## Background
A housing association's assistive-technology workshop equips flats for people who can hardly walk. Chairs, tables and terminals should come to the user. The workshop needs a self-driving platform base that goes under such a piece of furniture, lifts it unaided and carries it to another room. It will build and maintain ten a year for its own flats.

## Goals
- Carry 150 kg, furniture included. The centre of this load is up to 750 mm above the floor and 65 mm ahead of the furniture's pegs, give or take 100 mm.
- Carry the furniture's feet at least 20 mm clear of the floor, and lock it down.
- Drive at 0.8 m/s and turn on the spot within a 1 m circle.
- Cross 15 mm door thresholds loaded, forwards and backwards.
- Run 3.5 hours at a mean 200 W from 24 V.
- Keep fingers out of moving parts.
- Let one person change the batteries with hand tools.

## Constraints
- The furniture's underside is 470 mm above the floor and its legs leave 650 mm between them. Two pegs hang from it, 470 mm apart. Each is 21 mm wide, 35 mm fore and aft and 19 mm long, with a locking notch in its rear face.
- At most 800 mm long and 100 kg.
- Use the workshop's laser scanner (156 x 160 x 188 mm, 4.5 kg) and computer (296 x 252 x 53 mm).
- Charge through a three-pole XLR plug, with driving blocked meanwhile.
- A latching emergency stop, in a 22 mm hole to IEC 60947-5-1, faces forward. It stops all motion but leaves the computer running.
- Dry indoor use.
- The makers are metalworkers and electricians. They have no moulds or press tools, and their deburring drum takes nothing longer than 300 mm.

**Design reasoning**

## What the furniture fixes

The peg tips hang at 470 − 19 = 451 mm. Lowered rails at 438 mm pass 13 mm below them. The highest fixed parts, the rear sonars at 452 mm, pass 18 mm below the furniture. A stroke of 60 mm uses 32 mm to reach the furniture and leaves 28 mm of lift.

The legs leave 325 mm each side of the middle. Rails, tyres and side sensors stay within 291 mm.

Each rail carries 75 kg, or 736 N. Platform and load weigh 86 + 150 = 236 kg. The load's mean centre lies about 20 mm behind the drive axle.

## Choices that set the layout

| Question | Chosen | Alternative | Why it loses |
|---|---|---|---|
| Six wheels on a step | Frame on three pins | Rigid frame | Front casters on a 15 mm step lift the drive wheels 15 × 310/530 = 8.8 mm off the floor |
| | | Sprung drive wheels | The springs set their grip, so the casters take all of the added load |
| Raising a rail | Two screws, 350 mm apart | One central screw | A load 100 mm off centre puts 74 N m on the two guide rods: about 0.7 kN sideways at each end of their 50 mm guides |
| Upper frame | Bolted slotted profile | Welded steel | Sensors and panels couldn't be shifted to suit |

Two drive wheels in the middle, with casters at both ends, turn the base on the spot.

## Keeping all six wheels down

Each side has an arm with one drive wheel and one front caster. A rear beam carries the other two casters. The arm pin is 120 mm ahead of the wheel and 100 mm behind the caster, so the wheel takes 100/220 = 45% of the pin's load. A pin further back would give more grip, but would bring the tipping line closer to the load.

With the caster trailing, a 15 mm step tilts an arm by atan(15/202) = 4.2°, and the frame's own pitch can add 0.8°. This just uses up the 5° that the rubber buffers allow.

With the load 100 mm forward, an arm pin carries about 860 N. This acts 84 mm outside the frame tube: 72 N m, or 92 MPa in the 20 mm S355 pin.

## Driving, and the threshold problem

A bought wheelchair gearmotor lies lengthwise inboard of each wheel, which leaves the middle for the batteries. Its worm and spur stages give 40/5 × 56/16 = 28:1. The output is 0.64 N m × 28 × 75% = 13 N m, with a 35 N m peak. A 330 mm tyre at 350°/s runs at 1.0 m/s.

- **Level floor:** two wheels give 2 × 13/0.165 = 158 N. Rolling takes about 236 × 9.81 × 0.02 = 46 N.
- **Bearings:** a wheel load of 500 N, 76 mm from the gearbox's middle, puts 500 × 106/60 = 880 N on the outer 6004 bearing. That is well within its static rating of about 5 kN.
- **Threshold:** with the load at its mean place, the front casters carry about 760 N together. A 100 mm wheel needs √(50² − 35²)/35 = 1.02 times its load to climb 15 mm. The drives peak at 2 × 35/0.165 = 424 N, so a standing start fails and a run-up is needed.

Larger casters would climb better, but need more room to swivel beside the scanner and under the beam. So the thresholds need ramps: at 1 in 10 the drives must give 236 × 9.81 × 0.1 + 46 = 278 N, briefly above their rating but within their 424 N peak, with no run-up. May the workshop fit them in its flats?

## Lifting level with one motor per rail

One 24 V worm gearmotor turns both Tr16 x 3 screws of a rail through two toothed belts. Two 16 mm rods in bronze bushes take the side loads.

- **Force:** 2π × 2 N m × 0.95 × 0.33/0.003 m = 1,310 N, which I rate at 1,250 N. Load and rail weigh 785 N; with friction in the guides I allow 850 N.
- **Speed:** 120 rpm × 3 mm = 6 mm/s, so a stroke takes 10 s.
- **Holding:** the thread's lead angle is 3.8°, below the friction angle of about 7.5° that 33% efficiency implies, so it needs no brake.
- **Worst screw:** 736 × 275/350 = 578 N. The nut's 17 mm of full thread sees about 1.5 MPa.
- **Outrigger:** 600 N at 97 mm gives 58 N m, or 20 MPa in the 40 x 30 x 2 box section.

Each rail has a 22 x 36 mm window for its peg. A spring bolt enters the notch, and a solenoid draws it back. A switch beside the peg takes no load.

Inductive switches see a steel disc 4 mm before each end of the stroke. If the motor stops there, 24 mm of lift remain, and the lowered rails pass 9 mm below the pegs. The disc runs in a well of the guide block.

## Pieces for ten sets a year

| Pieces | Material | Process | What this asks |
|---|---|---|---|
| Lower frame, arms, beam | S235 | Sawn, welded, painted | Bearing seats and pivot bores finished after welding |
| Pivot pins | S355 | Turned | A shank to weld in |
| Uprights, beams, members | 6063-T6 profile | Sawn, drilled | Straight cuts, cross holes |
| Rails, guide blocks, thrust blocks | 6061-T6 | Milled | Few set-ups |
| Deck, tray, skirts, panels, front box | 5052-H32 sheet | Laser cut; bent where needed | Reliefs at crossing bends |
| Lift screws | Steel C45 | Turned | Thread ends chamfered past the root |
| Nuts and bushes | Phosphor bronze | Turned | Flanges for location |
| Guide rods | Stainless 303 | Turned | One threaded stud |
| Radio housings | PA12 | Sintered powder | 2 mm walls |

Rails, skirts and deck are too long for the drum, so they get a 0.3 mm chamfer on the mill. The thin belt guards are deburred by hand.

## Power, stop and wiring

Two 12 V, 40 Ah batteries in series hold 960 Wh. The duty takes 200 × 3.5 = 700 Wh, or 73%.

The stop button opens the drive contactor, lets the brakes close and cuts the lifts and latches. The computer has a separate feed. The charging socket's third pin blocks the drives.

Motor leads are tied to the moving arm. Lift leads hang in loops. One harness per side ends in a junction block.

## Building and servicing

The frame is welded and painted first. Scanner, battery cradle, arms, rear beam and upper frame follow. Each lift is built on its rail at the bench, then offered to the outriggers from the side. Nuts and guide blocks stay loose until they have lined up on screws and rods. Wheels, batteries, electronics tray and deck go on last.

To change batteries, pull the rear plug, then remove deck, tray, clamp and terminals: 14 screws. The leads of tray and computer have to be disconnected as well. Each battery weighs 13 kg and has a handle. The fuse box and the charging socket are reached from behind.

## Check against the brief

| Target | Verdict |
|---|---|
| Lift 150 kg | Missed until the control board is changed: the motors give 1,250 N against 850 N per rail, but by my estimate their bridges overheat |
| High load stays upright | To be tested: rear casters should stay down to 0.22 g with the load forward; the drives' full peak would brake at 424/(236 × 9.81 × 0.75²) = 0.33 g, gear friction included, so the motor controller halves it to 0.16 g |
| Feet 20 mm clear | To be tested: 28 mm at the stop, but 24 mm at the upper switch, and the tyres sink a little under the load |
| Lock down | Bolts hold 1,000 N each; docking to be tested, as the windows' lead-in accepts only 1.5 mm of error |
| 0.8 m/s | Met: 1.0 m/s |
| Turn within 1 m | Met: 0.87 m, casters included |
| 15 mm threshold both ways | Missed: forwards only, with a run-up of about 0.5 m/s, itself to be tested |
| 3.5 h at 200 W | To be tested: it draws 200/24 × 3.5 = 29 Ah of the nominal 40 Ah, but lead-acid batteries give less at this rate, and less again with age |
| Fingers kept out | Missed: fingers need 25 mm. Deck, radio housings and rear member end that far from the rails, as radios beside the computer's front corners would leave only 4.5 mm. But the belt guards pass the guide blocks at 1.5 mm; hands must stay off while the rails lower, and out from under the furniture while they rise. This and every other narrow gap along the rails must be widened to 25 mm or covered |
| Battery change | Met, but slow because of the leads |
| Between the legs | Met: 582 mm of 650 mm |
| 800 mm, 100 kg | Met: 700 mm with the rear casters trailing; 86 kg estimated |
| Workshop's scanner and computer | Met: both are mounted at their given sizes, and the computer's top, at 390 + 8 + 53 = 451 mm, passes 19 mm below the furniture |
| Dry indoor use | Met: our steel parts are painted, plated, blackened or stainless, except the lift screws, which must be kept greased |
| Charging and stop | To be tested: the wiring provides for both, but the first control board must prove them. The latching button faces forward in a 22.3 mm hole, as the standard asks |

Three weak spots remain.

- **Bends:** three-point support gives up side stability. It is weakest with the load 100 mm rearward, so the motor controller must limit speed in bends to what a tilt test with that load allows.
- **Emergency stop:** the rear casters lift at 0.22 × 236 × 9.81 × 0.165/2 = 42 N m per wheel. The spring brakes are therefore ordered for 0.5 to 0.8 N m at the motor, which makes at most 0.8 × 28/0.75 = 30 N m at the wheel, gear friction included. The motor controller brakes the drives at half their peak: 17.5 N m when driving, but about 17.5/0.75² = 31 N m when braking, as gear friction then helps. Both at once would be too much, so the controller's enable signal drops as the brakes close. Without friction's help the weakest brakes give 0.5 × 28 = 14 N m per wheel and need 236 × 1.0² × 0.165/(4 × 14) = 0.70 m to stop the base from 1.0 m/s, so at that speed scanner and rear sonars halt it from 1 m. The stop still needs a test with the load forward.
- **Board heat:** the two lift bridges have no vias under their pads. I estimate 166 and 175 °C in 45 °C air, against a limit of 150 °C. The board needs vias there, down to copper on its back, and a new estimate before it is made. The first board must be tested over 10 s strokes.

The model below doesn't yet have the cure for the remaining finger gaps or the control board's vias. Both hold up its release, as do the tilt test for bends and the test of the emergency stop; the ramps wait for the workshop's answer.

design.py (build123d, millimetres) builds the pieces and their assembly, and ends with product, the parts list, where each made piece names the folder of its shop programs. Its other words: bodies: what moves as one, the first standing still; joins: how the copies of a body hold; joints: a tree, each at 0 in the pose drawn; stops: copies that meet at the end of a range; couples: gears, screws, belts and cables; rolls: how it runs on the floor; cables: drawn only; order: each copy with the way it comes from, and how far; show: about six seconds of the product at work; along: threaded on before the wire is fixed; carries: the load of its use; yearly: how many are made in a year; spec: the ratings, loads, sizes and flows of such a product; drives: what moves each axis; tools: tool points with their payload. Part 1 of 4:

FILE: design.py
"""MOVEMENT mobile platform: a low two-wheel base that drives under a chair or table and lifts it on two rails.

The scanner faces -y, the left wheel is at +x, and the drive axis is y = 0.
"""
import math
from collections import defaultdict

from build123d import *


# ---------------------------------------------------------------- sizes

# Wheels and casters
TYRE_D, TYRE_W, RIM_D, BEAD_SEAT_D = 330, 56, 228, 203  # ETRTO 62-203, on a narrow rim
AXLE_Z, WHEEL_X = TYRE_D / 2, 259
SPOKES, SPOKE_TURN, TREAD_BLOCKS = 5, 43, 45
AXLE_D, KEY_W, HUB_FACES = 17, 5, (-27, 3)
CASTER_D, CASTER_W, CASTER_HUB_W, CASTER_RIBS, TRAIL = 100, 24, 26, 6, 18
CASTER_X, FRONT_CASTER_Y, REAR_CASTER_Y = 192, -220, 310
SWIVELS = {"left front": 4, "right front": -66, "left rear": -30, "right rear": -70}  # the way each wheel trails
FORK_T, FORK_W, FORK_L, FORK_TOP = 4, 40, 34, 110
HOUSING_D, HOUSING_Z = 34, (113, 192)
SWIVEL_BEARING_Z, SWIVEL_FLANGE = (115, 168), (30.5, 1.5)
STEM_D, STEM_TOP, STEM_THREAD_L, CASTER_SLEEVE_D = 11.98, 191, 15, 12

# Welded frame
TUBE_W, TUBE_H, TUBE_WALL, TUBE_R = 30, 40, 2, 3
FRAME_X, FRAME_Z = 123, 258
FRAME_IN, FRAME_OUT = FRAME_X - TUBE_W / 2, FRAME_X + TUBE_W / 2
FRAME_LOW, FRAME_TOP = FRAME_Z - TUBE_H / 2, FRAME_Z + TUBE_H / 2
FRONT_TUBE_Y, REAR_TUBE_Y, FRAME_END_Y = -173, 241, 325
SIDE_TUBE_Y = (FRONT_TUBE_Y + TUBE_W / 2, FRAME_END_Y)
BOLT_PAIR = (-9, 9)
RIVET_NUT_D = {6: 9, 8: 11}
CRADLE_BOLT_Y, TRAY_BOLT_Y = (-85, 45, 190), (-90, 160)
OUTRIGGER_HALF, OUTRIGGER_Y, OUTRIGGER_TOP = 212, {"front": -170, "rear": 237}, FRAME_TOP + TUBE_H
END_PLATE_T, END_PLATE_H, END_PLATE_Y = 8, 42, {"front": (-187, -123), "rear": (163, 254)}

# Suspension: the frame stands on three pins, so all six wheels bear on the floor without springs.
# With 150 kg whose centre is 750 high, the rear casters stay down to 0.42 g, or to 0.22 g if it lies 100 ahead; the motor controller holds the drives' braking to 0.16 g.
PIVOT_Y, KNEE_Y, ARM_END_Y, STRUT_SLOPE, STRUT_FOOT, ROCK = -120, -140, 62, 60, 116, 5
BEAM_Z, DROP_POST_END = 166, 140
PIN_D, PIN_PLAY, PIN_HOLE_D, PIN_COLLAR = 20, 0.1, 20.2, (28, 6)  # pressing closes the bushes by 0.04
SLEEVE_D, SLEEVE_BORE, SLEEVE_L, SLEEVE_HOLE_D = 28, 23, 68, 28.2
BUSH_L, BUSH_FLANGE, BUSH_GRIP = 22, 2, 0.05
PIN_L = PIN_COLLAR[1] + SLEEVE_L + 2 * BUSH_FLANGE + 0.3
END_WASHER_D, END_WASHER_T = 30, 3
ANGLE_LEGS, ANGLE_T, ANGLE_L, ANGLE_HOLE = (60, 60), 8, 36, 49
FRAME_ANGLE, ARM_ANGLE = (-5, 312), (42, 316)  # y and top: one buffer stops the arm's rise, the other its drop
ARM_BUFFER, BEAM_BUFFER = (20, 15), (25, 40)
MOTOR_PLATE_T, MOTOR_PLATE_X, MOTOR_PLATE_Y = 5, (-40, 40), (-46, 84)
GUARD_T, GUARD_W, GUARD_X, GUARD_Y, GUARD_LOW, GUARD_FLANGE = 4, 76, 188, -143, 85, 24

# Gearmotors
GEARBOX_X, GEARBOX_HALF, GEARBOX_Y = 183, 39, (-52, 92)
GEARBOX_TOP = FRAME_LOW - MOTOR_PLATE_T - AXLE_Z
GEARBOX_BOLTS = [(x, y) for x in (-31, 31) for y in (-34, 72)]
SPUR_MODULE, PINION_TEETH, GEAR_TEETH = 1.5, 16, 56
SPUR_CENTRES = SPUR_MODULE * (PINION_TEETH + GEAR_TEETH) / 2
WORM_STARTS, WORM_WHEEL_TEETH, WORM_CENTRES, WORM_D = 5, 40, 30.35, 13.5
MOTOR_D, MOTOR_L, BRAKE_L, ENCODER_L, ENCODER_SCREWS = 76, 130, 24, 16, (-23, 23)
ENCODER_HUB_R, ENCODER_HUB_Z, ENCODER_SET_Z = 7, 3.5, 2
LEVER_L, LEVER_KNOB = 76, (14, 18)

# Batteries
BATTERY, BATTERY_Y, TERMINAL, BATTERY_HANDLE = (197, 165, 170), 45, (75, 62), (110, 20, 30)
TERMINAL_BOSS, TERMINAL_THREAD_L, LUG_T = (16, 6), 10, 1.5
CRADLE_T, CRADLE_L, CRADLE_Z, CRADLE_RIM_H, CRADLE_SIDE_L = 2, 345, (62, 268), 60, 320
CRADLE_DRAIN_D, CRADLE_DRAINS = 10, [(0, -80), (0, 80)]
BATTERY_Z = CRADLE_Z[0] + CRADLE_T
CLAMP_W, PAD_T, PAD_GAP = 50, 6, 4  # the foam is drawn free: the clamp squeezes its pad by a third, the batteries the rest by 0.5
PACKING = (280, 40, 8)

# Service panel on the rear uprights, as seen from behind
PANEL, PANEL_Z, PANEL_BOLT_Z = (206, 78), 319, (-24, 24)
FUSE_BOX, FUSE_BOX_AT, FUSE_BOX_SCREWS, FUSE_BOX_WINDOW = (84, 40, 22), (-25, 18), [(-36, 0), (36, 0)], (58, 24)
CHARGE_SOCKET_AT, CHARGE_SOCKET_D, CHARGE_SOCKET_SCREWS = (-25, -22), 24, [(-12, 9.5), (12, -9.5)]  # XLR, D size
BATTERY_PLUG, BATTERY_PLUG_AT, BATTERY_PLUG_LAP, BATTERY_PLUG_SCREWS = (37, 48, 16), (45, -3), 15, [(-9.5, 6), (9.5, 6)]

# Upper frame of slotted profile, 30 x 30, slot 8
PROFILE, SLOT_W, SLOT_LIP, SLOT_DEPTH, CORE_D = 30, 8.2, 2.2, 9, 6.8
FRONT_UPRIGHT_Y, FRONT_UPRIGHT_TOP = FRONT_TUBE_Y - PROFILE, 442
REAR_UPRIGHT_X, REAR_UPRIGHT_Y, REAR_UPRIGHT_TOP = 88, REAR_TUBE_Y + PROFILE, 396
CROSS_BEAM_Z, CROSS_BEAM_HALF, REAR_MEMBER_HALF = 372, 188, 188  # they end 25 from the rails, for fingers
FRONT_FACE_Y = FRONT_UPRIGHT_Y - PROFILE / 2
PLATE_T, BRACKET_T = 3, 4
EDGE_BREAK = 0.3  # on pieces too long to tumble, where a hand meets them; it is cut but not drawn
DECK_Z = CROSS_BEAM_Z + PROFILE / 2 + PLATE_T
DECK_HALF, DECK_BOLT_X, DECK_HOLES = 180, 160, [(-90, -138), (90, -138), (-60, 185), (60, 185)]
GROMMET_HOLE_D, GROMMET_BORE, DECK_SLOT_W = 28, 22, 10

# Rails
RAIL_IN, RAIL_W, RAIL_Y, RAIL_TOP = 213, 65, (-287, 342), 438
RAIL_OUT = RAIL_IN + RAIL_W
RAIL_T, RAIL_SEAM, RAIL_DEPTH, RAIL_EDGE_R = 20, 34, 77, 3
RAIL_UNDER = RAIL_TOP - RAIL_T
NOSE_ANGLE, NOSE_R, TAIL_R, TIP_R = 36, 45, 35, 3
NOSE_CORNER_Y = RAIL_Y[0] + RAIL_W * math.tan(math.radians(NOSE_ANGLE))
LIP_W = 19
WINDOW, WINDOW_AT, WINDOW_R, WINDOW_LEAD_IN = (22, 36), (235, 86), 3.5, 1
SKIRT_T, SKIRT_FLANGE_Y = 3, (-205, 295)
SKIRT_SCREW_X, SKIRT_SCREW_Y = 265, [-148 + 84 * k for k in range(6)]
SADDLE_AT = (165, 393)

# Coupling: each window takes a steel peg of the module, 21 x 35 and 19 long, and a spring bolt drops into the peg's notch
COUPLING_Y, COUPLING_DEPTH, COUPLING_R, COUPLING_EAR = (-47, 67), 15, 5.5, 3
MODULE_SWITCH_SCREWS, LATCH_SCREWS = [(-15.5, -30), (15.5, -30)], [(-15.5, 40), (15.5, 40)]
LATCH_L, LATCH_THROW, BOLT_W, BOLT_Z = 42, 8, 10, (5, 12)

# Lifts: each rail stands on two screws that one motor turns, and two rods take the side loads
LIFT, LEAD, SCREW_D, SCREW_PLAY = 60, 3, 16, 0.04
THREAD_ANGLE, THREAD_ROOT_W, CREST_GAP = 30, 1, 0.25
THREAD_CHAMFER = 2  # at both ends of screw and nut, past the root, so that the last turn leaves no feather edge
LIFT_X, LIFT_Y, BELT_CENTRES = 235, 20, 175
JACKS = {"front": -1, "rear": 1}
LIFT_MOTOR_H, LIFT_MOTOR_SINK, LIFT_SHAFT_D, LIFT_MOTOR_BOLTS = 34, 7, 8, [(x, y) for x in (-14, 14) for y in (-14, 14)]
PULLEY_TEETH, BELT_PITCH, BELT_W, BELT_T, PITCH_LINE, TOOTH = 20, 5, 9, 1.7, 0.57, (3.2, 2.2)  # HTD 5M
PULLEY_R = PULLEY_TEETH * BELT_PITCH / (2 * math.pi) - PITCH_LINE
PULLEY_Z, PULLEY_L, PULLEY_FLANGE, PULLEY_HUB, SHAFT_FLAT = 371, 22, (36, 1), (26, 10), 1
THRUST_BLOCK, THRUST_HOLE_D, THRUST_COVER_T, THRUST_BOLTS = (40, 22), 25, 2, [(x, y) for x in (-15, 15) for y in (-15, 15)]
THRUST_Z = RAIL_UNDER - THRUST_BLOCK[1]
SCREW_L, SCREW_COLLAR_D, SCREW_RELIEF = 147, 18, (-59, -54)
SCREW_HEAD, SCREW_SEAT_D, CLIP_GROOVE = 19.5, 12.005, (11.5, 15.9, 17)  # k5; groove to DIN 471
NUT_D, NUT_L, NUT_FLANGE, NUT_TOP, NUT_SCREWS = 21.5, 21, (40, 6), 330, [(-10.5, -11.5), (10.5, -11.5)]
GUIDE_W, GUIDE_Y, GUIDE_Z, NUT_SEAT_Z = 30, (-31.5, 23.5, 58.5), (268, 392), (290, NUT_TOP - NUT_FLANGE[1])
NUT_HOLE_D, GUIDE_HOLE_D, GUIDE_BOLT_Y, GUIDE_BOLT_Z = 22, 11, (-22, 19), 301  # nuts and blocks float until they are tightened, so they line up on the screws and rods
ROD_Y, ROD_D, ROD_PLAY, ROD_COLLAR_D, ROD_STUD, ROD_RELIEF, TOMMY_D = 39, 16, 0.1, 22, (10, 12.5), 2.5, 5
GUIDE_BUSH_D, GUIDE_BUSH_L, GUIDE_BUSH_GRIP, GUIDE_FLANGE = 20, 20, 0.06, (24, 2)  # pressing closes the bore by 0.03
STOP_DISC, WELL_D, WELL_TOP = (24, 6), 25, 342  # the disc runs in a well of the block, out of a finger's reach
ROD_COLLAR_L = RAIL_UNDER - GUIDE_Z[1] - GUIDE_FLANGE[1]
ROD_L = RAIL_UNDER - WELL_TOP + GUIDE_FLANGE[1] + LIFT
SWITCH_Z, SWITCH_GAP, SWITCH_NOSE = (278, 336), 1, 14  # they see the steel disc 4 before each stop, and reach 3
SWITCH_Y = LIFT_Y + BELT_CENTRES + ROD_Y + STOP_DISC[0] / 2 + SWITCH_GAP + SWITCH_NOSE
BELT_GUARD_T, BELT_GUARD_W, BELT_GUARD_L, BELT_GUARD_Z, BELT_GUARD_NOTCHES = 1, 44, 394, (357, 410), (-108, 100)

# Sensors
RANGER, RANGER_SCREWS = (42, 26, 12), (-10, 10)
POST, POST_AT = (48, 38, 174), (230, -253)
POST_RANGERS, POST_SONARS, SONAR_CAN = (-50, -100, -158), (-15, -130), (16, 24, 2)
POST_FRONT, POST_WALL, POST_CAP, POST_R, POST_WAY_D, POST_SCREWS = 15, 3, 10, 5.5, 8, [(-10, 31), (10, 31)]
POST_OUTLET, POST_GROMMET = (30, -110), (7, 10)
SIDE_RANGER = (275, 378)
REAR_POST_LEGS, REAR_POST_Z = (GUIDE_W, 40), (185, 387)
REAR_POST_X, REAR_POST_Y, REAR_POST_BOLT_Z = LIFT_X + GUIDE_W / 2, LIFT_Y + BELT_CENTRES + GUIDE_Y[2], (307, 367)  # on the rear guide block
REAR_POST_RANGER_Z, REAR_POST_SONAR_Z, REAR_POST_ROW = 268, 312, 24
SONAR, SONAR_X, SONAR_REACH = (32, 26, 22), 170, 55
TONGUE_W, TONGUE_L, TONGUE_X, TONGUE_BOLT_X, TONGUE_RANGER_Y = 42, 98, 7, (-10, 10), -72
SCANNER, SCANNER_BACK, SCANNER_Z, SCANNER_BULGE = (156, 147, 188), -162, 48, 13
SCANNER_GAP, SCANNER_COLUMN, SCANNER_LAMPS = (6, 114), 62, (52, 25, 18)
SCANNER_SCREW_Y, SCANNER_SCREW_Z = -184, (100, 170)
SCANNER_PLATE_T, SCANNER_PLATE_Y, SCANNER_PLATE_Z = 6, (-195, -140), (85, 186)
HANGER_T, HANGER_Y, HANGER_LOW = 12, (-172, -138), 58
HANGER_X = SCANNER[0] / 2 + SCANNER_PLATE_T + HANGER_T / 2
HANGER_SCREW_Y, HANGER_SCREW_Z = -150, (110, 160)
CAMERA_AT, CAMERA_AF, CAMERA_L, CAMERA_NECK, CAMERA_D = (-190, 390), 50, 66, (44, 24), 30
CAMERA_SEAT, CAMERA_SCREWS, CAMERA_THREAD_L, CAMERA_BOLT_X = 32, [(-12, 10), (12, 10)], 9, -152
CAMERA_WELL, CAMERA_WAY, CAMERA_SET_Z = (20, 14), (7, 19), 46  # cable room, cable way and set screw
SUPPLY, SUPPLY_AT, SUPPLY_SCREWS = (29, 76, 72), (-202, 324), (-20, 20)

# Front box, stop button, computer and radios
FRONT_PLATE_Z, FRONT_PLATE_BOLT_Z = (285, 342), (297, 330)
BOX, BOX_AT, BOX_T, BOX_R = (187, 105, 56), (21, 292.5), 1.5, 3
BOX_LIP, BOX_SCREW_X, BOX_SCREW_Z = 16, {1: (-50, 25), -1: (70,)}, 9.5  # above and below, clear of stop button and scanner
BOX_MOUNTS = [(x, y) for x in (-60, 60) for y in (5, 30)]
BOX_TOGGLES, BOX_SOCKET, BOX_LAMP, BOX_JACK = [(34, 43), (32, 24), (14, 40)], (-21, 35), (-39, 45), (-38, 16)
BOX_TOP_HOLE, BOX_END_HOLE = (-68, 30), (25, 30)
BOARD, BOARD_X, STANDOFF_H = (152, 88, 1.6), -10, 8
BOARD_HOLES = [(x, y) for x in (-71, 0, 71) for y in (-39, 39)]
BOARD_SOCKETS = {"supply": (-60, 24), "stop": (-28, 24), "contactor": (-64, 6), "sensor": (-48, 6), "enable": (-34, 6), "inhibit": (-24, 6),
                 "left": (-28, -12), "right": (-58, -12), "panel": (66, 0), "lamp": (66, -24)}
TERMINAL_TRAY, TERMINAL_TRAY_AT = (42, 56, 40), (-95, 298)
TERMINAL_TRAY_MOUNTS, TERMINAL_SCREWS = [(-5, 22), (11, 22)], [(-14, -42), (-14, -30)]
JOYSTICK_PLUG = (-182, -266, 236), (-1, 0, -0.35)
CONNECTOR_PAD, CONNECTOR_AT = (50, 46, 8), (4, -250)
STOP_AT, STOP_HOLE_D, STOP_PLATE_X, STOP_PLATE_Z = (80, 367), 22.3, (58, FRAME_OUT), (347, 390)
STOP_CONTACTS = (40, 30, 43)
COMPUTER, COMPUTER_Y, DATA_PORT = (296, 252, 53), 11, (-40, 26)
COMPUTER_SOCKETS = {"right radio": -110, "bus": -60, "left radio": 20, "module": 70, "supply": 115}  # at its back
MOUNT, MOUNT_STUD_L = (15, 8), 10
COMPUTER_FEET = [(x, y) for x in (-125, 125) for y in (-100, 100)]
RADIO_HOUSING, RADIO_AT, RADIO_WALL = (53, 28, 53), (161, -148), 2
RADIO_HOUSING_SCREWS, RADIO_SCREWS = (-21, 21), (-8, 8)

# Electronics tray: centre and screw holes of each unit
TRAY_HALF, TRAY_Y, TRAY_NOTCH = 136, (-150, 218), (100, 34)
JUNCTION, JUNCTION_AT, JUNCTION_SCREWS = (40, 132, 14), (96, 148), [(0, -40), (0, 40)]
JUNCTION_GRID, JUNCTION_TRUNK_Y = (20, 21), -52
CONTROLLER_AT, CONTROLLER_SCREWS = (0, 105), [(x, y) for x in (-60, 60) for y in (-60, 60)]
CONTROLLER_TERMINALS = {name: 16 * k - 40 for k, name in enumerate(("right", "right return", "plus", "minus", "left return", "left"))}
CONTROLLER_SOCKETS = {"right": (-35, 26), "data": (0, 26), "left": (35, 26), "enable": (-18, -20), "logic": (18, 50)}
CONVERTERS_AT, CONVERTER_SCREWS = [(50, -25), (50, -105)], [(-40, 0), (40, 0)]
CONTACTOR_AT, DIODE_AT, SMALL_SCREWS = (-60, -5), (-60, -70), [(-18, 0), (18, 0)]

# Cable ties: the cable's middle and the way it runs
TIE_H, TIE_D = 9, 8
UNDER_MEMBER, OVER_ARM_ANGLE = FRONT_UPRIGHT_TOP - PROFILE - TIE_H, ARM_ANGLE[1] + TIE_H
HARNESS_TIES = {"left": ((38, FRONT_UPRIGHT_Y, UNDER_MEMBER), (2, 2, 0)), "right": ((-68, FRONT_UPRIGHT_Y, UNDER_MEMBER), (-1, 3, 0))}
SIDE_TIES = {"motor": ((166, 35, OVER_ARM_ANGLE), (1, 2, 0)), "brake": ((146, 49, OVER_ARM_ANGLE), (1, 2, 0)),
             "lift": ((160, FRAME_ANGLE[0], FRAME_ANGLE[1] + TIE_H), (-1, 0, 0)), "rail": ((175, OUTRIGGER_Y["rear"], OUTRIGGER_TOP + TIE_H), (0, 1, 0))}

# Standard parts
PITCH = {3: 0.5, 4: 0.7, 5: 0.8, 6: 1, 8: 1.25, 10: 1.5, 12: 1.75}
TAP_DRILL = {3: 2.5, 4: 3.3, 5: 4.2, 6: 5, 8: 6.8, 10: 8.5}
CLEAR = {3: 3.4, 4: 4.5, 5: 5.5, 6: 6.6, 8: 9}
CAP_HEAD = {3: (5.5, 2.5), 4: (7, 3), 5: (8.5, 4), 6: (10, 5), 8: (13, 6)}
BUTTON_HEAD = {3: (5.7, 1.65, 2), 4: (7.6, 2.2, 2.5), 6: (10.5, 3.3, 4), 8: (14, 4.4, 5)}
CLINCH = {3: (4.2, 6.3, 1.5), 4: (5.4, 7.9, 2)}
BEARINGS = {"608": (8, 22, 7), "6000": (10, 26, 8), "6001": (12, 28, 8), "6004": (20, 42, 12), "3201": (12, 32, 15.9)}
SWIVEL_SEAT_D, THRUST_SEAT_D = (BEARINGS[name][1] - 0.02 for name in ("6001", "3201"))  # N7

X, Y, Z = Vector(1, 0, 0), Vector(0, 1, 0), Vector(0, 0, 1)
CUT = Mode.SUBTRACT


# ---------------------------------------------------------------- features

def both(size):
    return -size / 2, size / 2


def block(xs, ys, zs, mode=Mode.ADD):
    with Locations(tuple(sum(span) / 2 for span in (xs, ys, zs))):
        Box(*(abs(b - a) for a, b in (xs, ys, zs)), mode=mode)


def rod(d, start, way, length, mode=Mode.ADD):
    with Locations(Plane(start, z_dir=way)):
        Cylinder(d / 2, length, align=(Align.CENTER, Align.CENTER, Align.MIN), mode=mode)


def bore(d, start, way, depth):
    rod(d, start, way, depth, CUT)


def drilled(d, start, way, depth):
    """A blind hole that ends in the drill's point."""
    bore(d, start, way, depth)
    with Locations(Plane(Vector(start) + way * depth, z_dir=way)):
        Cone(d / 2, 0, d / 2 / math.tan(math.radians(70)), align=(Align.CENTER, Align.CENTER, Align.MIN), mode=CUT)


def tapped(d, start, way, depth):
    """A blind thread; the drill goes two pitches further."""
    drilled(TAP_DRILL[d], start, way, depth + 2 * PITCH[d])
    bore(d, start, way, depth)


def holes(d, spots):
    """Through holes along z."""
    with Locations(*spots):
        Cylinder(d / 2, 200, mode=CUT)


def outline(points):
    """A sketch through (u, v) or (u, v, corner radius)."""
    with BuildSketch() as sketch:
        Polygon(*(p[:2] for p in points), align=None)
        for u, v, r in (p for p in points if len(p) == 3):
            fillet(sketch.vertices().sort_by_distance((u, v, 0))[0], r)
    return sketch.sketch


def oblong(us, vs, r):
    return outline([(us[0], vs[0], r), (us[1], vs[0], r), (us[1], vs[1], r), (us[0], vs[1], r)])


def bent(line, t, radii):
    """The section of a sheet that lies left of the line, with these inside radii."""
    points = [Vector(p) for p in line]
    lefts = [Z.cross(b - a).normalized() for a, b in zip(points, points[1:])]
    near, far = [line[0]], [tuple(points[0] + lefts[0] * t)[:2]]
    for p, a, b, r in zip(points[1:], lefts, lefts[1:], radii):
        q, to_left = p + (a + b) * (t / (1 + a.dot(b))), a.cross(b).Z > 0
        near.append((p.X, p.Y, r + t * to_left))
        far.append((q.X, q.Y, r + t * (not to_left)))
    return outline([*near, line[-1], tuple(points[-1] + lefts[-1] * t)[:2], *far[::-1]])


def prism(sketch, axis, span, mode=Mode.ADD):
    """Extrudes a sketch along X (drawn in y, z), Y (drawn in x, z) or Z (drawn in x, y)."""
    plane = Plane.YZ.offset(span[0]) if axis == X else Plane.XZ.offset(-span[0]) if axis == Y else Plane.XY.offset(span[0])
    extrude(plane * sketch, span[1] - span[0], dir=axis, mode=mode)


def turned(points, mode=Mode.ADD):
    """Revolves (radius, z) about z."""
    revolve(Plane.XZ * outline(points), Axis.Z, mode=mode)


def hexagon(af, span, mode=Mode.ADD):
    with BuildSketch() as sketch:
        RegularPolygon(af / 2, 6, major_radius=False)
    prism(sketch.sketch, Z, span, mode)


def box_tube(u, v, axis, span):
    prism(oblong(both(u), both(v), TUBE_R), axis, span)
    prism(oblong(both(u - 2 * TUBE_WALL), both(v - 2 * TUBE_WALL), TUBE_R - TUBE_WALL), axis, span, CUT)


def ring(bore_d, outer_d, length):
    with BuildPart() as part:
        turned([(bore_d / 2, 0), (outer_d / 2, 0), (outer_d / 2, length), (bore_d / 2, length)])
    return part.part


def mirrored(shape, plane=Plane.YZ):
    with BuildPart() as part:
        add(mirror(shape, plane, mode=Mode.PRIVATE))
    return part.part


# ---------------------------------------------------------------- frame

def make_front_tube():
    with BuildPart() as part:
        box_tube(TUBE_W, TUBE_H, X, both(2 * FRAME_OUT))
        for side in (-1, 1):
            for z in BOLT_PAIR:
                bore(RIVET_NUT_D[8], (side * FRAME_X, -TUBE_W / 2, z), Y, TUBE_WALL)
                bore(RIVET_NUT_D[6], (side * HANGER_X, TUBE_W / 2, z), -Y, TUBE_WALL)
    return part.part


def make_rear_tube():
    with BuildPart() as part:
        box_tube(TUBE_W, TUBE_H, X, both(2 * FRAME_IN))
        for side in (-1, 1):
            for z in BOLT_PAIR:
                bore(RIVET_NUT_D[8], (side * REAR_UPRIGHT_X, TUBE_W / 2, z), -Y, TUBE_WALL)
    return part.part


def make_left_side_tube():
    with BuildPart() as part:
        box_tube(TUBE_W, TUBE_H, Y, SIDE_TUBE_Y)
        bore(PIN_HOLE_D, (-TUBE_W / 2, PIVOT_Y, 0), X, TUBE_W)
        for y in CRADLE_BOLT_Y:
            bore(RIVET_NUT_D[6], (-TUBE_W / 2, y, 0), X, TUBE_WALL)
        for y in TRAY_BOLT_Y:
            bore(RIVET_NUT_D[6], (0, y, TUBE_H / 2), -Z, TUBE_WALL)
        bore(RIVET_NUT_D[6], (0, REAR_CASTER_Y, -TUBE_H / 2), Z, TUBE_WALL)
    return part.part


def make_right_side_tube():
    return mirrored(make_left_side_tube())


def make_drop_post():
    with BuildPart() as part:
        box_tube(TUBE_H, TUBE_W, Z, (DROP_POST_END - BEAM_Z, FRAME_LOW - BEAM_Z))
        bore(PIN_HOLE_D, (0, -TUBE_W / 2, 0), Y, TUBE_W)
    return part.part


def make_buffer_angle():
    out, down = ANGLE_LEGS
    with BuildPart() as part:
        prism(outline([(0, 0), (0, -down), (ANGLE_T, -down), (ANGLE_T, -ANGLE_T), (out, -ANGLE_T), (out, 0)]), Y, both(ANGLE_L))
        bore(CLEAR[6], (ANGLE_HOLE, 0, 0), -Z, ANGLE_T)
    return part.part


def make_outrigger():
    with BuildPart() as part:
        box_tube(TUBE_W, TUBE_H, X, both(2 * OUTRIGGER_HALF))
    return part.part


def jack_y(end):
    return LIFT_Y + JACKS[end] * BELT_CENTRES


def end_plate_outline(end):
    """Drawn in y and z from the lift screw, at the height of the bolts."""
    return oblong([y - jack_y(end) for y in END_PLATE_Y[end]], both(END_PLATE_H), 3)


def end_plate_holes(end):
    return [(JACKS[end] * y, 0) for y in GUIDE_BOLT_Y]


def end_plate(end):
    """Closes an outrigger and carries a guide block; both plates of a side are faced in line after welding."""
    with BuildPart() as part:
        prism(end_plate_outline(end), Z, (0, END_PLATE_T))
        holes(8, end_plate_holes(end))
    return part.part


def make_front_end_plate():
    return end_plate("front")


def make_rear_end_plate():
    return end_plate("rear")


PIN_PROFILE = [(0, -TUBE_W), (PIN_D / 2 - 1, -TUBE_W), (PIN_D / 2, 1 - TUBE_W), (PIN_D / 2, 0), (PIN_COLLAR[0] / 2, 0), (PIN_COLLAR[0] / 2, PIN_COLLAR[1]),
               ((PIN_D - PIN_PLAY) / 2, PIN_COLLAR[1]), ((PIN_D - PIN_PLAY) / 2, PIN_L - 0.5), ((PIN_D - PIN_PLAY) / 2 - 0.5, PIN_L), (0, PIN_L)]
END_THREAD_L = 16


def make_pivot_pin():
    with BuildPart() as part:
        turned(PIN_PROFILE)
        tapped(8, (0, 0, PIN_L), -Z, END_THREAD_L)
    return part.part


def make_pivot_sleeve():
    r, inner = SLEEVE_D / 2, SLEEVE_BORE / 2
    with BuildPart() as part:
        turned([(inner + 0.6, 0), (r, 0), (r, SLEEVE_L), (inner + 0.6, SLEEVE_L), (inner, SLEEVE_L - 0.6), (inner, 0.6)])
    return part.part


def bush_profile(bore_d, outer_d, length, flange_d, flange_t):
    """The flange lies under z = 0."""
    r, inner, end = outer_d / 2, bore_d / 2, length - flange_t
    return [(inner + 0.4, -flange_t), (flange_d / 2, -flange_t), (flange_d / 2, 0), (r, 0), (r, end - 1), (r - 0.4, end), (inner + 0.4, end), (inner, end - 0.4), (inner, 0.4 - flange_t)]


def make_pivot_bush():
    with BuildPart() as part:
        turned(bush_profile(PIN_D, SLEEVE_BORE + BUSH_GRIP, BUSH_L, SLEEVE_D, BUSH_FLANGE))
    return part.part


def make_end_washer():
    return ring(CLEAR[8], END_WASHER_D, END_WASHER_T)


# ---------------------------------------------------------------- arms and rear beam

MITRE = math.tan(math.radians(STRUT_SLOPE / 2)) * TUBE_H / 2
STRUT_L = (FRAME_Z - STRUT_FOOT) / math.sin(math.radians(STRUT_SLOPE))
STRUT_RUN = KNEE_Y - FRONT_CASTER_Y


def make_arm_tube():
    knee = KNEE_Y - PIVOT_Y
    with BuildPart() as part:
        box_tube(TUBE_W, TUBE_H, Y, (knee - MITRE, ARM_END_Y - PIVOT_Y))
        prism(outline([(knee - MITRE, TUBE_H / 2), (knee - MITRE, -TUBE_H / 2), (knee + MITRE, -TUBE_H / 2)]), X, both(TUBE_W), CUT)
        bore(SLEEVE_HOLE_D, (-TUBE_W / 2, 0, 0), X, TUBE_W)
    return part.part


def make_arm_strut():
    """Slopes from the arm's knee down to the caster housing, to which it is coped."""
    slope = math.radians(STRUT_SLOPE)
    upright = Vector(0, math.sin(slope), math.cos(slope))
    housing = Vector(0, -STRUT_RUN / math.cos(slope), 0)
    with BuildPart() as part:
        box_tube(TUBE_W, TUBE_H, Y, (-STRUT_L - TUBE_H / 2, MITRE))
        prism(outline([(MITRE, TUBE_H / 2), (-MITRE, -TUBE_H / 2), (MITRE, -TUBE_H / 2)]), X, both(TUBE_W), CUT)
        split(bisect_by=Plane((0, -STRUT_L, 0), z_dir=upright), keep=Keep.TOP)
        split(bisect_by=Plane(housing, z_dir=upright.cross(X)), keep=Keep.TOP)
        bore(HOUSING_D, housing - upright * 100, upright, 200)
    return part.part


def make_motor_plate():
    with BuildPart() as part:
        prism(oblong(MOTOR_PLATE_X, MOTOR_PLATE_Y, 8), Z, both(MOTOR_PLATE_T))
        holes(CLEAR[6], GEARBOX_BOLTS)
    return part.part


def make_guard():
    """Shields the gearbox from what the caster throws up; its flange lies against the strut."""
    slope = math.radians(STRUT_SLOPE)
    knee = FRAME_Z + (GUARD_Y - KNEE_Y) * math.tan(slope) - TUBE_H / 2 / math.cos(slope) - GUARD_LOW
    with BuildPart() as part:
        prism(bent([(GUARD_FLANGE * math.cos(slope), knee + GUARD_FLANGE * math.sin(slope)), (0, knee), (0, 0)], GUARD_T, [GUARD_T]), X, both(GUARD_W))
        fillet(part.edges().filter_by(Axis.Y).group_by(Axis.Z)[0], 8)
    return part.part


def make_rear_beam():
    with BuildPart() as part:
        box_tube(TUBE_W, TUBE_H, X, both(2 * CASTER_X))
        holes(HOUSING_D, [(-CASTER_X, 0), (CASTER_X, 0)])
        bore(SLEEVE_HOLE_D, (0, -TUBE_W / 2, 0), Y, TUBE_W)
    return part.part


# ---------------------------------------------------------------- casters

def housing_profile():
    """One bore through, with a recess at each end for a bearing's flange."""
    r, seat, recess, height = HOUSING_D / 2, SWIVEL_SEAT_D / 2, SWIVEL_FLANGE[0] / 2 + 0.1, HOUSING_Z[1] - HOUSING_Z[0]
    low, high = SWIVEL_BEARING_Z[0] + SWIVEL_FLANGE[1] - HOUSING_Z[0], SWIVEL_BEARING_Z[1] + BEARINGS["6001"][2] - SWIVEL_FLANGE[1] - HOUSING_Z[0]
    return [(recess, 0), (r - 0.5, 0), (r, 0.5), (r, height - 0.5), (r - 0.5, height), (recess, height), (recess, high), (seat + 0.3, high), (seat, high - 0.3),
            (seat, low + 0.3), (seat + 0.3, low), (recess, low)]


def make_caster_housing():
    with BuildPart() as part:
        turned(housing_profile())
    return part.part


STEM_COLLAR, STEM_L = SWIVEL_BEARING_Z[0] - FORK_TOP, STEM_TOP - FORK_TOP


def make_stem_spacer():
    return ring(12.2, 16, SWIVEL_BEARING_Z[1] - SWIVEL_BEARING_Z[0] - BEARINGS["6001"][2])


def make_caster_fork():
    """Pressed in one piece, with its stem and the wheel's inner sleeve; z = 0 is the crown's top."""
    half, axle = FORK_W / 2, CASTER_D / 2 - FORK_TOP
    tip = (TRAIL + 4, axle - 15)
    with BuildPart() as part:
        prism(bent([(half, -90), (half, 0), (-half, 0), (-half, -90)], FORK_T, [FORK_T] * 2), X, (-30, 50))
        leg = outline([(-FORK_L / 2, 0, 3), (-FORK_L / 2, -10), (tip[0] - 6, tip[1] - 9, 7), (tip[0] + 10, tip[1] - 9, 7), (FORK_L / 2, -10), (FORK_L / 2, 0, 3)])
        prism(leg, Y, both(FORK_W), Mode.INTERSECT)
        turned([(0, -FORK_T - 3), (9, -FORK_T - 3), (10, -FORK_T), (10, 0), (8, 0), (8, STEM_COLLAR), (STEM_D / 2, STEM_COLLAR), (STEM_D / 2, STEM_L - 1.2), (4.8, STEM_L), (0, STEM_L)])
        rod(CASTER_SLEEVE_D, (TRAIL, FORK_T - half, axle), Y, FORK_W - 2 * FORK_T)
        for y in (FORK_T - half, CASTER_HUB_W / 2 + 0.1):
            rod(CASTER_SLEEVE_D + 4, (TRAIL, y, axle), Y, half - FORK_T - CASTER_HUB_W / 2 - 0.1)
        bore(8.4, (TRAIL, -half, axle), Y, FORK_W)
        bore(5, (tip[0], -half, tip[1]), Y, FORK_W)
    return part.part


def make_caster_hub():
    # With its two ball bearings
    half, inner = CASTER_HUB_W / 2, CASTER_SLEEVE_D / 2 + 0.03
    face = [(inner, half), (15, half), (17, 7), (33, 7), (36, 11), (40, 11)]
    with BuildPart() as part:
        turned([*face, *((r, -z) for r, z in face[::-1])])
        with PolarLocations(25.5, CASTER_RIBS):
            Box(21, 2.5, 20)
    return part.part


def make_caster_tyre():
    r, half = CASTER_D / 2, CASTER_W / 2
    with BuildPart() as part:
        turned([(40, -half), (r, -half, 8), (r, -0.8), (r - 0.8, 0), (r, 0.8), (r, half, 8), (40, half)])
    return part.part


# ---------------------------------------------------------------- drive wheels

def make_rim():
    flange, seat = RIM_D / 2, BEAD_SEAT_D / 2
    with BuildPart() as part:
        turned([(AXLE_D / 2, HUB_FACES[0]), (18, HUB_FACES[0]), (22, -12), (99, -12), (99, 11), (46, 18, 20), (35, 18, 4), (29, HUB_FACES[1], 5), (AXLE_D / 2, HUB_FACES[1])])
        for k in range(SPOKES):
            mouth = outline([(47, -17, 13), (88, -47, 6), (100, 0, 80), (88, 47, 6), (47, 17, 13)])
            throat = outline([(54, -13, 10), (88, -38, 6), (98, 0, 70), (88, 38, 6), (54, 13, 10)])
            turn = Rot(0, 0, (k + 0.5) * 360 / SPOKES)
            loft([turn * Pos(0, 0, -13) * throat, turn * Pos(0, 0, 19) * mouth], mode=CUT)
        lip = [(94, 12, 2), (98.5, 14, 1), (99.5, 22, 1), (106, 22), (108, 25, 2), (flange, 25, 2.5), (flange, 20), (seat, 20)]
        turned([*lip, *((p[0], -p[1], *p[2:]) for p in lip[::-1])])
        block((0, AXLE_D / 2 + 2.3), both(KEY_W), HUB_FACES, CUT)  # keyway to DIN 6885
        rod(6, (-98, 0, 2), Vector(1, 0, 0.5), 16)  # valve
    return part.part


def make_tyre():
    r, half, seat, flange = TYRE_D / 2, TYRE_W / 2, BEAD_SEAT_D / 2, RIM_D / 2
    wall = [(seat, 14), (seat, 20), (flange, 20), (flange + 2, 24.5, 3), (131, half, 40), (143, half - 0.5), (144, half + 0.3), (146, half - 1), (158, 22.5, 14), (r, 6, 20)]
    inside = [(r - 8, 6), (151, 18), (132, half - 6)]
    with BuildPart() as part:
        turned([*wall, *((p[0], -p[1], *p[2:]) for p in wall[::-1]), *((u, -v) for u, v in inside[::-1]), *inside])
        for side in (-1, 1):
            turned([(r - 4, side * 4.5), (r + 1, side * 4.5), (r + 1, side * 6.5), (r - 4, side * 6.5)], CUT)
            turned([(r - 8, side * 15), (r + 1, side * 15), (r + 1, side * 17), (r - 8, side * 17)], CUT)
        rows = [(r - 1, 0, 0, 12, 0.25), (r - 2.5, 10.8, 23, 11.5, 0), (r - 2.5, -10.8, -23, 11.5, 0.5), (r - 11, 23, 54, 16, 0.5), (r - 11, -23, -54, 16, 0)]
        for radius, z, lean, length, shift in rows:  # five rows of staggered blocks
            with Locations(*(Rot(0, 0, (k + shift) * 360 / TREAD_BLOCKS) * Pos(radius, 0, z) * Rot(0, -lean, 0) * Rot(math.copysign(22, z), 0, 0) for k in range(TREAD_BLOCKS))):
                Box(5.6, 3.5, length, mode=CUT)
    return part.part


# ---------------------------------------------------------------- gearmotors

GEARBOX_LID_Z, GEARBOX_BOSS = 52, 43
OUTPUT_BEARING_X, COUNTER_BEARING_X, WORM_BEARING_Y = 24, 28, 82
SHOULDER = WHEEL_X + HUB_FACES[0] - GEARBOX_X
SHAFT_END = SHOULDER + HUB_FACES[1] - HUB_FACES[0]


def make_gearbox_case():
    with BuildPart() as part:
        prism(outline([(GEARBOX_Y[0], -52, 30), (GEARBOX_Y[1], -52, 12), (GEARBOX_Y[1], GEARBOX_LID_Z), (GEARBOX_Y[0], GEARBOX_LID_Z)]), X, both(2 * GEARBOX_HALF))
        rod(58, (-GEARBOX_BOSS, 0, 0), X, 2 * GEARBOX_BOSS)
        rod(38, (-GEARBOX_BOSS, SPUR_CENTRES, 0), X, 2 * GEARBOX_BOSS)
        prism(outline([(-46, -46, 30), (WORM_BEARING_Y - 2, -46, 8), (WORM_BEARING_Y - 2, GEARBOX_LID_Z), (-46, GEARBOX_LID_Z)]), X, both(2 * OUTPUT_BEARING_X), CUT)
        bore(BEARINGS["6004"][1], (-GEARBOX_BOSS, 0, 0), X, 2 * GEARBOX_BOSS)
        bore(BEARINGS["6000"][1], (-GEARBOX_BOSS, SPUR_CENTRES, 0), X, 2 * GEARBOX_BOSS)
        bore(BEARINGS["6001"][1], (0, WORM_BEARING_Y, WORM_CENTRES), Y, 10)
        bore(23, (0, WORM_BEARING_Y, WORM_CENTRES), -Y, 2)
    return part.part


def make_gearbox_lid():
    with BuildPart() as part:
        block(both(2 * GEARBOX_HALF), GEARBOX_Y, (GEARBOX_LID_Z, GEARBOX_TOP))
        block(both(46), (-40, 80), (GEARBOX_LID_Z + 5, GEARBOX_TOP), CUT)
        for x, y in GEARBOX_BOLTS:
            bore(6, (x, y, GEARBOX_TOP), -Z, 14)
    return part.part


def make_output_shaft():
    gear, end = SPUR_MODULE * GEAR_TEETH / 2 - 0.2, SHAFT_END + 18
    with BuildPart() as part:
        turned([(0, -36), (10, -36), (10, -24), (13, -24), (13, -22), (gear, -22), (gear, -10), (17, -10), (17, 0), (13, 0), (13, 24), (10, 24), (10, SHOULDER),
                (AXLE_D / 2, SHOULDER), (AXLE_D / 2, SHAFT_END - 3), (6, SHAFT_END - 3), (6, end - 1), (5, end), (0, end)])
        block((0, AXLE_D / 2 + 2), both(KEY_W), (SHOULDER + 2, SHAFT_END - 5))
    return part.part


def make_countershaft():
    pinion, wheel = SPUR_MODULE * PINION_TEETH / 2 - 0.2, WORM_CENTRES - WORM_D / 2 - 0.2
    with BuildPart() as part:
        turned([(0, -36), (5, -36), (5, -28), (7, -28), (7, -23), (pinion, -23), (pinion, -9), (7, -9), (7, -6), (wheel, -6), (wheel, 6), (7, 6), (7, 28), (5, 28), (5, 36), (0, 36)])
    return part.part


def make_output_seal():
    return ring(20.1, BEARINGS["6004"][1], 7)


def make_bore_cap(bearing):
    r = BEARINGS[bearing][1] / 2
    with BuildPart() as part:
        turned([(r - 2, 0), (r, 0), (r, 7), (0, 7), (0, 5), (r - 2, 5)])
    return part.part


def make_motor_stator():
    """Shell and magnets; z = 0 is the gearbox's rear face."""
    r = MOTOR_D / 2
    with BuildPart() as part:
        turned([(10, 0), (r, 0), (r, 104), (r - 4, 104), (r - 4, 88), (28.5, 88), (28.5, 22), (r - 4, 22), (r - 4, 6), (10, 6)])
    return part.part


def make_brush_end():
    r = MOTOR_D / 2
    with BuildPart() as part:
        turned([(r - 4, 104), (r, 104), (r, MOTOR_L), (9.5, MOTOR_L), (9.5, MOTOR_L - 2), (11, MOTOR_L - 2), (11, MOTOR_L - 9), (r - 4, MOTOR_L - 9)])
        for way in (X, -X):
            rod(15, Vector(0, 0, 113) + way * 30, way, 12)
            block(sorted((way.X * 13, way.X * 31)), both(8), (109, 117))
        block(both(22), (-r - 8, -r + 3), (108, 126))  # keyed socket for motor and brake
    return part.part


def make_armature():
    """With its worm, commutator and the stub for brake and encoder."""
    worm = SPUR_CENTRES - GEARBOX_Y[1]
    with BuildPart() as part:
        turned([(0, worm - 16), (WORM_D / 2 - 0.2, worm - 16), (WORM_D / 2 - 0.2, worm + 16), (6, worm + 16), (6, 12), (22, 12), (28, 24), (28, 86), (22, 98), (12.5, 102),
                (12.5, 118), (6, 118), (6, MOTOR_L - 9), (4, MOTOR_L - 9), (4, MOTOR_L + BRAKE_L + 12), (0, MOTOR_L + BRAKE_L + 12)])
    return part.part


def make_brake():
    with BuildPart() as part:
        turned([(9, 0), (36, 0), (36, 3), (30, 3), (30, BRAKE_L), (6, BRAKE_L), (6, 8.2), (26, 8.2), (26, 3), (9, 3)])
        block((28, LEVER_L), both(8), (BRAKE_L / 2 - 2, BRAKE_L / 2 + 2))  # freewheel lever: its knob stands out behind the tyre
        rod(LEVER_KNOB[0], (LEVER_L - LEVER_KNOB[1] / 2, 0, BRAKE_L / 2), X, LEVER_KNOB[1])
        for x in ENCODER_SCREWS:
            bore(3, (x, 0, BRAKE_L), -Z, 8)
    return part.part


def make_brake_disc():
    return ring(8, 48, 4.8)


def make_encoder():
    with BuildPart() as part:
        prism(oblong(both(54), both(14), 6), Z, (0, 3))
        rod(36, (0, 0, 0), Z, ENCODER_L)
        bore(30, (0, 0, 3), Z, ENCODER_L - 5)
        bore(12, (0, 0, 0), Z, 3)
        block(both(14), (-26, -16), (4, 12))
        bore(2.5, (0, 0, ENCODER_HUB_Z + ENCODER_SET_Z), Y, 18)  # for the hub's hex key
        holes(CLEAR[3], [(x, 0) for x in ENCODER_SCREWS])
    return part.part


def make_encoder_disc():
    with BuildPart() as part:
        turned([(4, 0), (ENCODER_HUB_R, 0), (ENCODER_HUB_R, 4), (14.7, 4), (14.7, 5), (6, 5), (6, 8), (4, 8)])
        bore(3, (0, 0, ENCODER_SET_Z), Y, ENCODER_HUB_R)
    return part.part


# ---------------------------------------------------------------- batteries and power

def make_cradle():
    half, end = FRAME_IN - CRADLE_T, CRADLE_L / 2
    t, relief = CRADLE_T, 7
    with BuildPart() as part:
        prism(bent([(-half, CRADLE_RIM_H), (-half, 0), (half, 0), (half, CRADLE_RIM_H)], t, [t] * 2), Y, both(2 * (end - 2 * t - relief)))
        prism(bent([(-end, CRADLE_RIM_H), (-end, 0), (end, 0), (end, CRADLE_RIM_H)], t, [t] * 2), X, both(2 * (half - 2 * t - relief)))
        fillet(part.edges().filter_by(Axis.Z).filter_by_position(Axis.Z, 0, t), relief - 1)
        holes(CRADLE_DRAIN_D, CRADLE_DRAINS)
    return part.part


def make_cradle_side():
    """Laps the cradle's rim; drawn in y and z from the cradle's underside."""
    with BuildPart() as part:
        prism(oblong(both(CRADLE_SIDE_L), (CRADLE_RIM_H - 25, CRADLE_Z[1] - CRADLE_Z[0]), 6), Z, both(CRADLE_T))
        holes(CLEAR[6], [(y - BATTERY_Y, FRAME_Z - CRADLE_Z[0]) for y in CRADLE_BOLT_Y])
    return part.part


def make_battery_clamp():
    half, rise = FRAME_IN - CRADLE_T, FRAME_Z - BATTERY_Z - BATTERY[2] - PAD_GAP
    with BuildPart() as part:
        prism(bent([(-half, rise + 10), (-half, 0), (half, 0), (half, rise + 10)], CRADLE_T, [CRADLE_T] * 2), Y, both(CLAMP_W))
        bore(CLEAR[6], (-half, 0, rise), X, 2 * half)
    return part.part


def make_battery_pad():
    with BuildPart() as part:
        prism(oblong(both(180), both(CLAMP_W), 3), Z, (0, PAD_T))
    return part.part


def make_battery_packing():
    with BuildPart() as part:
        prism(oblong(both(PACKING[0]), both(PACKING[1]), 5), Z, (0, PACKING[2]))
    return part.part


def make_battery():
    (w, d, h), (span, band, rise) = BATTERY, BATTERY_HANDLE
    with BuildPart() as part:
        prism(oblong(both(w), both(d), 5), Z, (0, h))
        prism(bent([(span / 2, h), (span / 2, h + rise), (-span / 2, h + rise), (-span / 2, h)], 4, [8, 8]), Y, both(band))  # carrying handle
        for side in (-1, 1):
            rod(TERMINAL_BOSS[0], (side * TERMINAL[0], -TERMINAL[1], h), Z, TERMINAL_BOSS[1])
            bore(6, (side * TERMINAL[0], -TERMINAL[1], h + TERMINAL_BOSS[1]), -Z, TERMINAL_THREAD_L)
    return part.part


def make_cable_lug():
    with BuildPart() as part:
        prism(oblong((-7, 14), both(13), 4), Z, (0, LUG_T))
        rod(8, (11, 0, 3), X, 13)
        holes(6.4, [(0, 0)])
    return part.part


def make_battery_fuse():
    with BuildPart() as part:
        prism(oblong((-8, 16), both(16), 4), Z, (0, LUG_T))
        prism(oblong((11, 52), both(22), 3), Z, (-5, 13))
        holes(6.4, [(0, 0)])
    return part.part


def shifted(spots, by):
    return [(x + by[0], y + by[1]) for x, y in spots]


TRAY_UNITS = [("Motor controller", CONTROLLER_AT, CONTROLLER_SCREWS), *(("Converter", at, CONVERTER_SCREWS) for at in CONVERTERS_AT),
              ("Contactor", CONTACTOR_AT, SMALL_SCREWS), ("Diode", DIODE_AT, SMALL_SCREWS), *(("Junction block", (s * JUNCTION_AT[0], JUNCTION_AT[1]), JUNCTION_SCREWS) for s in (1, -1))]


def make_tray():
    inner, (ahead, behind) = TRAY_NOTCH[0], (ARM_ANGLE[0] + k * TRAY_NOTCH[1] for k in (-1, 1))  # round the arm's buffer
    side = [(TRAY_HALF, TRAY_Y[0], 6), (TRAY_HALF, ahead, 4), (inner, ahead, 4), (inner, behind, 4), (TRAY_HALF, behind, 4), (TRAY_HALF, TRAY_Y[1], 6)]
    with BuildPart() as part:
        prism(outline([*side, *((-x, y, r) for x, y, r in side[::-1])]), Z, (0, PLATE_T))
        holes(CLEAR[6], [(x, y) for x in (-FRAME_X, FRAME_X) for y in TRAY_BOLT_Y])
        for _, at, spots in TRAY_UNITS:
            holes(CLEAR[4], shifted(spots, at))
    return part.part


def make_motor_controller():
    with BuildPart() as part:
        block(both(140), both(140), (0, 9))
        prism(oblong(both(112), both(140), 4), Z, (9, 28))
        for x in (-67, -62, 62, 67):
            block((x - 1, x + 1), both(140), (9, 22))
        for x in CONTROLLER_TERMINALS.values():
            block((x - 5, x + 5), (-78, -70), (10, 22))
        for x, y in CONTROLLER_SOCKETS.values():
            block((x - 10, x + 10), (y - 6, y + 6), (28, 34))
        for x, y in CONTROLLER_SCREWS:
            bore(4, (x, y, 0), Z, 7)
    return part.part


def make_converter():
    with BuildPart() as part:
        block(both(98), both(56), (0, 20))
        with Locations((0, 0, 24)), GridLocations(0, 10, 1, 6):
            Box(98, 2, 8)
        block((-57, -49), both(36), (4, 16))
        for x, y in CONVERTER_SCREWS:
            bore(4, (x, y, 0), Z, 7)
    return part.part


def make_contactor():
    with BuildPart() as part:
        prism(oblong(both(52), both(40), 5), Z, (0, 10))
        rod(38, (0, 0, 10), Z, 36)
        for x in (-10, 10):
            rod(6, (x, 0, 46), Z, 8)
        block(both(14), (-26, -17), (12, 22))
        for x, y in SMALL_SCREWS:
            bore(4, (x, y, 0), Z, 7)
    return part.part


def make_diode():
    with BuildPart() as part:
        prism(oblong(both(52), both(24), 3), Z, (0, 18))
        for x in (-10, 10):
            rod(6, (x, 0, 18), Z, 6)
        for x, y in SMALL_SCREWS:
            bore(4, (x, y, 0), Z, 7)
    return part.part

def make_junction_block():
    w, d, h = JUNCTION
    with BuildPart() as part:
        prism(oblong(both(w), both(d), 3), Z, (0, h))
        with Locations((0, JUNCTION_GRID[1] / 2, h + 3)), GridLocations(*JUNCTION_GRID, 2, 5):  # keyed M12 sockets
            Cylinder(6, 6)
        block(both(28), (JUNCTION_TRUNK_Y - 5, JUNCTION_TRUNK_Y + 5), (h, h + 6))  # Micro-Fit 2 x 8 for the harness
        for x, y in JUNCTION_SCREWS:
            bore(4, (x, y, 0), Z, 7)
    return part.part


def make_service_panel():
    with BuildPart() as part:
        prism(oblong(both(PANEL[0]), both(PANEL[1]), 3), Z, (0, PLATE_T))
        prism(oblong(*shifted_spans(FUSE_BOX_WINDOW, FUSE_BOX_AT), 4), Z, (0, PLATE_T), CUT)
        holes(CHARGE_SOCKET_D, [CHARGE_SOCKET_AT])
        holes(CLEAR[6], [(x, z) for x in (-REAR_UPRIGHT_X, REAR_UPRIGHT_X) for z in PANEL_BOLT_Z])
        holes(CLEAR[4], shifted(FUSE_BOX_SCREWS, FUSE_BOX_AT))
        holes(CLEAR[3], shifted(CHARGE_SOCKET_SCREWS, CHARGE_SOCKET_AT) + shifted(BATTERY_PLUG_SCREWS, BATTERY_PLUG_AT))
    return part.part


def make_fuse_box():
    w, h, d = FUSE_BOX
    with BuildPart() as part:
        prism(oblong(both(w), both(h), 4), Z, (0, d))
        with Locations((0, 0, d + 5)), GridLocations(12, 0, 6, 1):
            Box(5, 20, 10)
        for x, y in FUSE_BOX_SCREWS:
            bore(4, (x, y, 0), Z, 7)
    return part.part


def make_charge_socket():
    """Its flange lies behind the panel, at z = 0; the contacts are sunk in."""
    with BuildPart() as part:
        prism(oblong(both(31), both(26), 3.5), Z, (-4, 0))
        rod(CHARGE_SOCKET_D - 0.4, (0, 0, -20), Z, 20 + PLATE_T)
        turned([(8, -12), (9.8, -12), (9.8, PLATE_T), (8, PLATE_T)], CUT)
        for x, y in [(-4, 0), (4, 0), (0, -4)]:
            bore(2.5, (x, y, PLATE_T), -Z, 12)
        holes(3, CHARGE_SOCKET_SCREWS)
    return part.part


def make_battery_socket():
    w, h, d = BATTERY_PLUG
    with BuildPart() as part:
        block(both(w), both(h), (0, d))
        block(both(w), (-h / 2, BATTERY_PLUG_LAP - h / 2), (d / 2, d), CUT)
        for x, y in BATTERY_PLUG_SCREWS:
            bore(3, (x, y, 0), Z, 7)
    return part.part


def make_battery_plug():
    """Mated with the socket; it pulls off downward."""
    w, h, d = BATTERY_PLUG
    with BuildPart() as part:
        block(both(w), (BATTERY_PLUG_LAP - 1.5 * h, BATTERY_PLUG_LAP - h / 2), (0, d))
        block(both(w), (-h / 2, BATTERY_PLUG_LAP - h / 2), (0, d / 2), CUT)
    return part.part


# ---------------------------------------------------------------- upper frame

def profile_outline():
    half, lip = PROFILE / 2, PROFILE / 2 - SLOT_LIP
    slot = [(SLOT_W / 2, half), (SLOT_W / 2, lip), (8.25, lip), (8.25, 9.85), (4.4, half - SLOT_DEPTH)]
    quarter = [(half - 0.5, half - 0.5), (half - 1.6, half), *slot, *((-u, v) for u, v in slot[::-1]), (1.6 - half, half)]
    points = []
    for _ in range(4):
        points += quarter
        quarter = [(-v, u) for u, v in quarter]
    return points


def profile(span, cross_holes=(), tapped_ends=()):
    """Slotted profile along z; cross holes are (z, way), tapped ends (z, way)."""
    with BuildPart() as part:
        prism(outline(profile_outline()), Z, span)
        bore(CORE_D, (0, 0, span[0]), Z, span[1] - span[0])
        for z, way in cross_holes:
            bore(CLEAR[8], Vector(0, 0, z) - way * PROFILE / 2, way, PROFILE)
        for z, way in tapped_ends:
            bore(8, (0, 0, z), way, PROFILE_THREAD_L)
    return part.part


PROFILE_THREAD_L = 17
UPRIGHT_HOLES = [*((FRAME_Z + z - FRAME_LOW, Y) for z in BOLT_PAIR), (CROSS_BEAM_Z - FRAME_LOW, Y)]
PROFILES = {
    "front upright": ((0, FRONT_UPRIGHT_TOP - FRAME_LOW), [*UPRIGHT_HOLES, (FRONT_UPRIGHT_TOP - PROFILE / 2 - FRAME_LOW, X)], []),
    "rear upright": ((0, REAR_UPRIGHT_TOP - FRAME_LOW), UPRIGHT_HOLES, [(REAR_UPRIGHT_TOP - FRAME_LOW, -Z)]),
    "cross beam": (both(2 * CROSS_BEAM_HALF), [], []),
    "front beam": ((FRAME_IN, CROSS_BEAM_HALF), [], []),
    "front member": (both(2 * FRAME_IN), [], [(-FRAME_IN, Z), (FRAME_IN, -Z)]),
    "rear member": (both(2 * REAR_MEMBER_HALF), [(-REAR_UPRIGHT_X, X), (REAR_UPRIGHT_X, X)], []),
}


def make_front_upright():
    return profile(*PROFILES["front upright"])


def make_rear_upright():
    return profile(*PROFILES["rear upright"])


def make_cross_beam():
    return profile(*PROFILES["cross beam"])


def make_front_beam():  # one on each upright, which leaves the room behind the stop button free
    return profile(*PROFILES["front beam"])


def make_front_member():
    return profile(*PROFILES["front member"])


def make_rear_member():
    return profile(*PROFILES["rear member"])
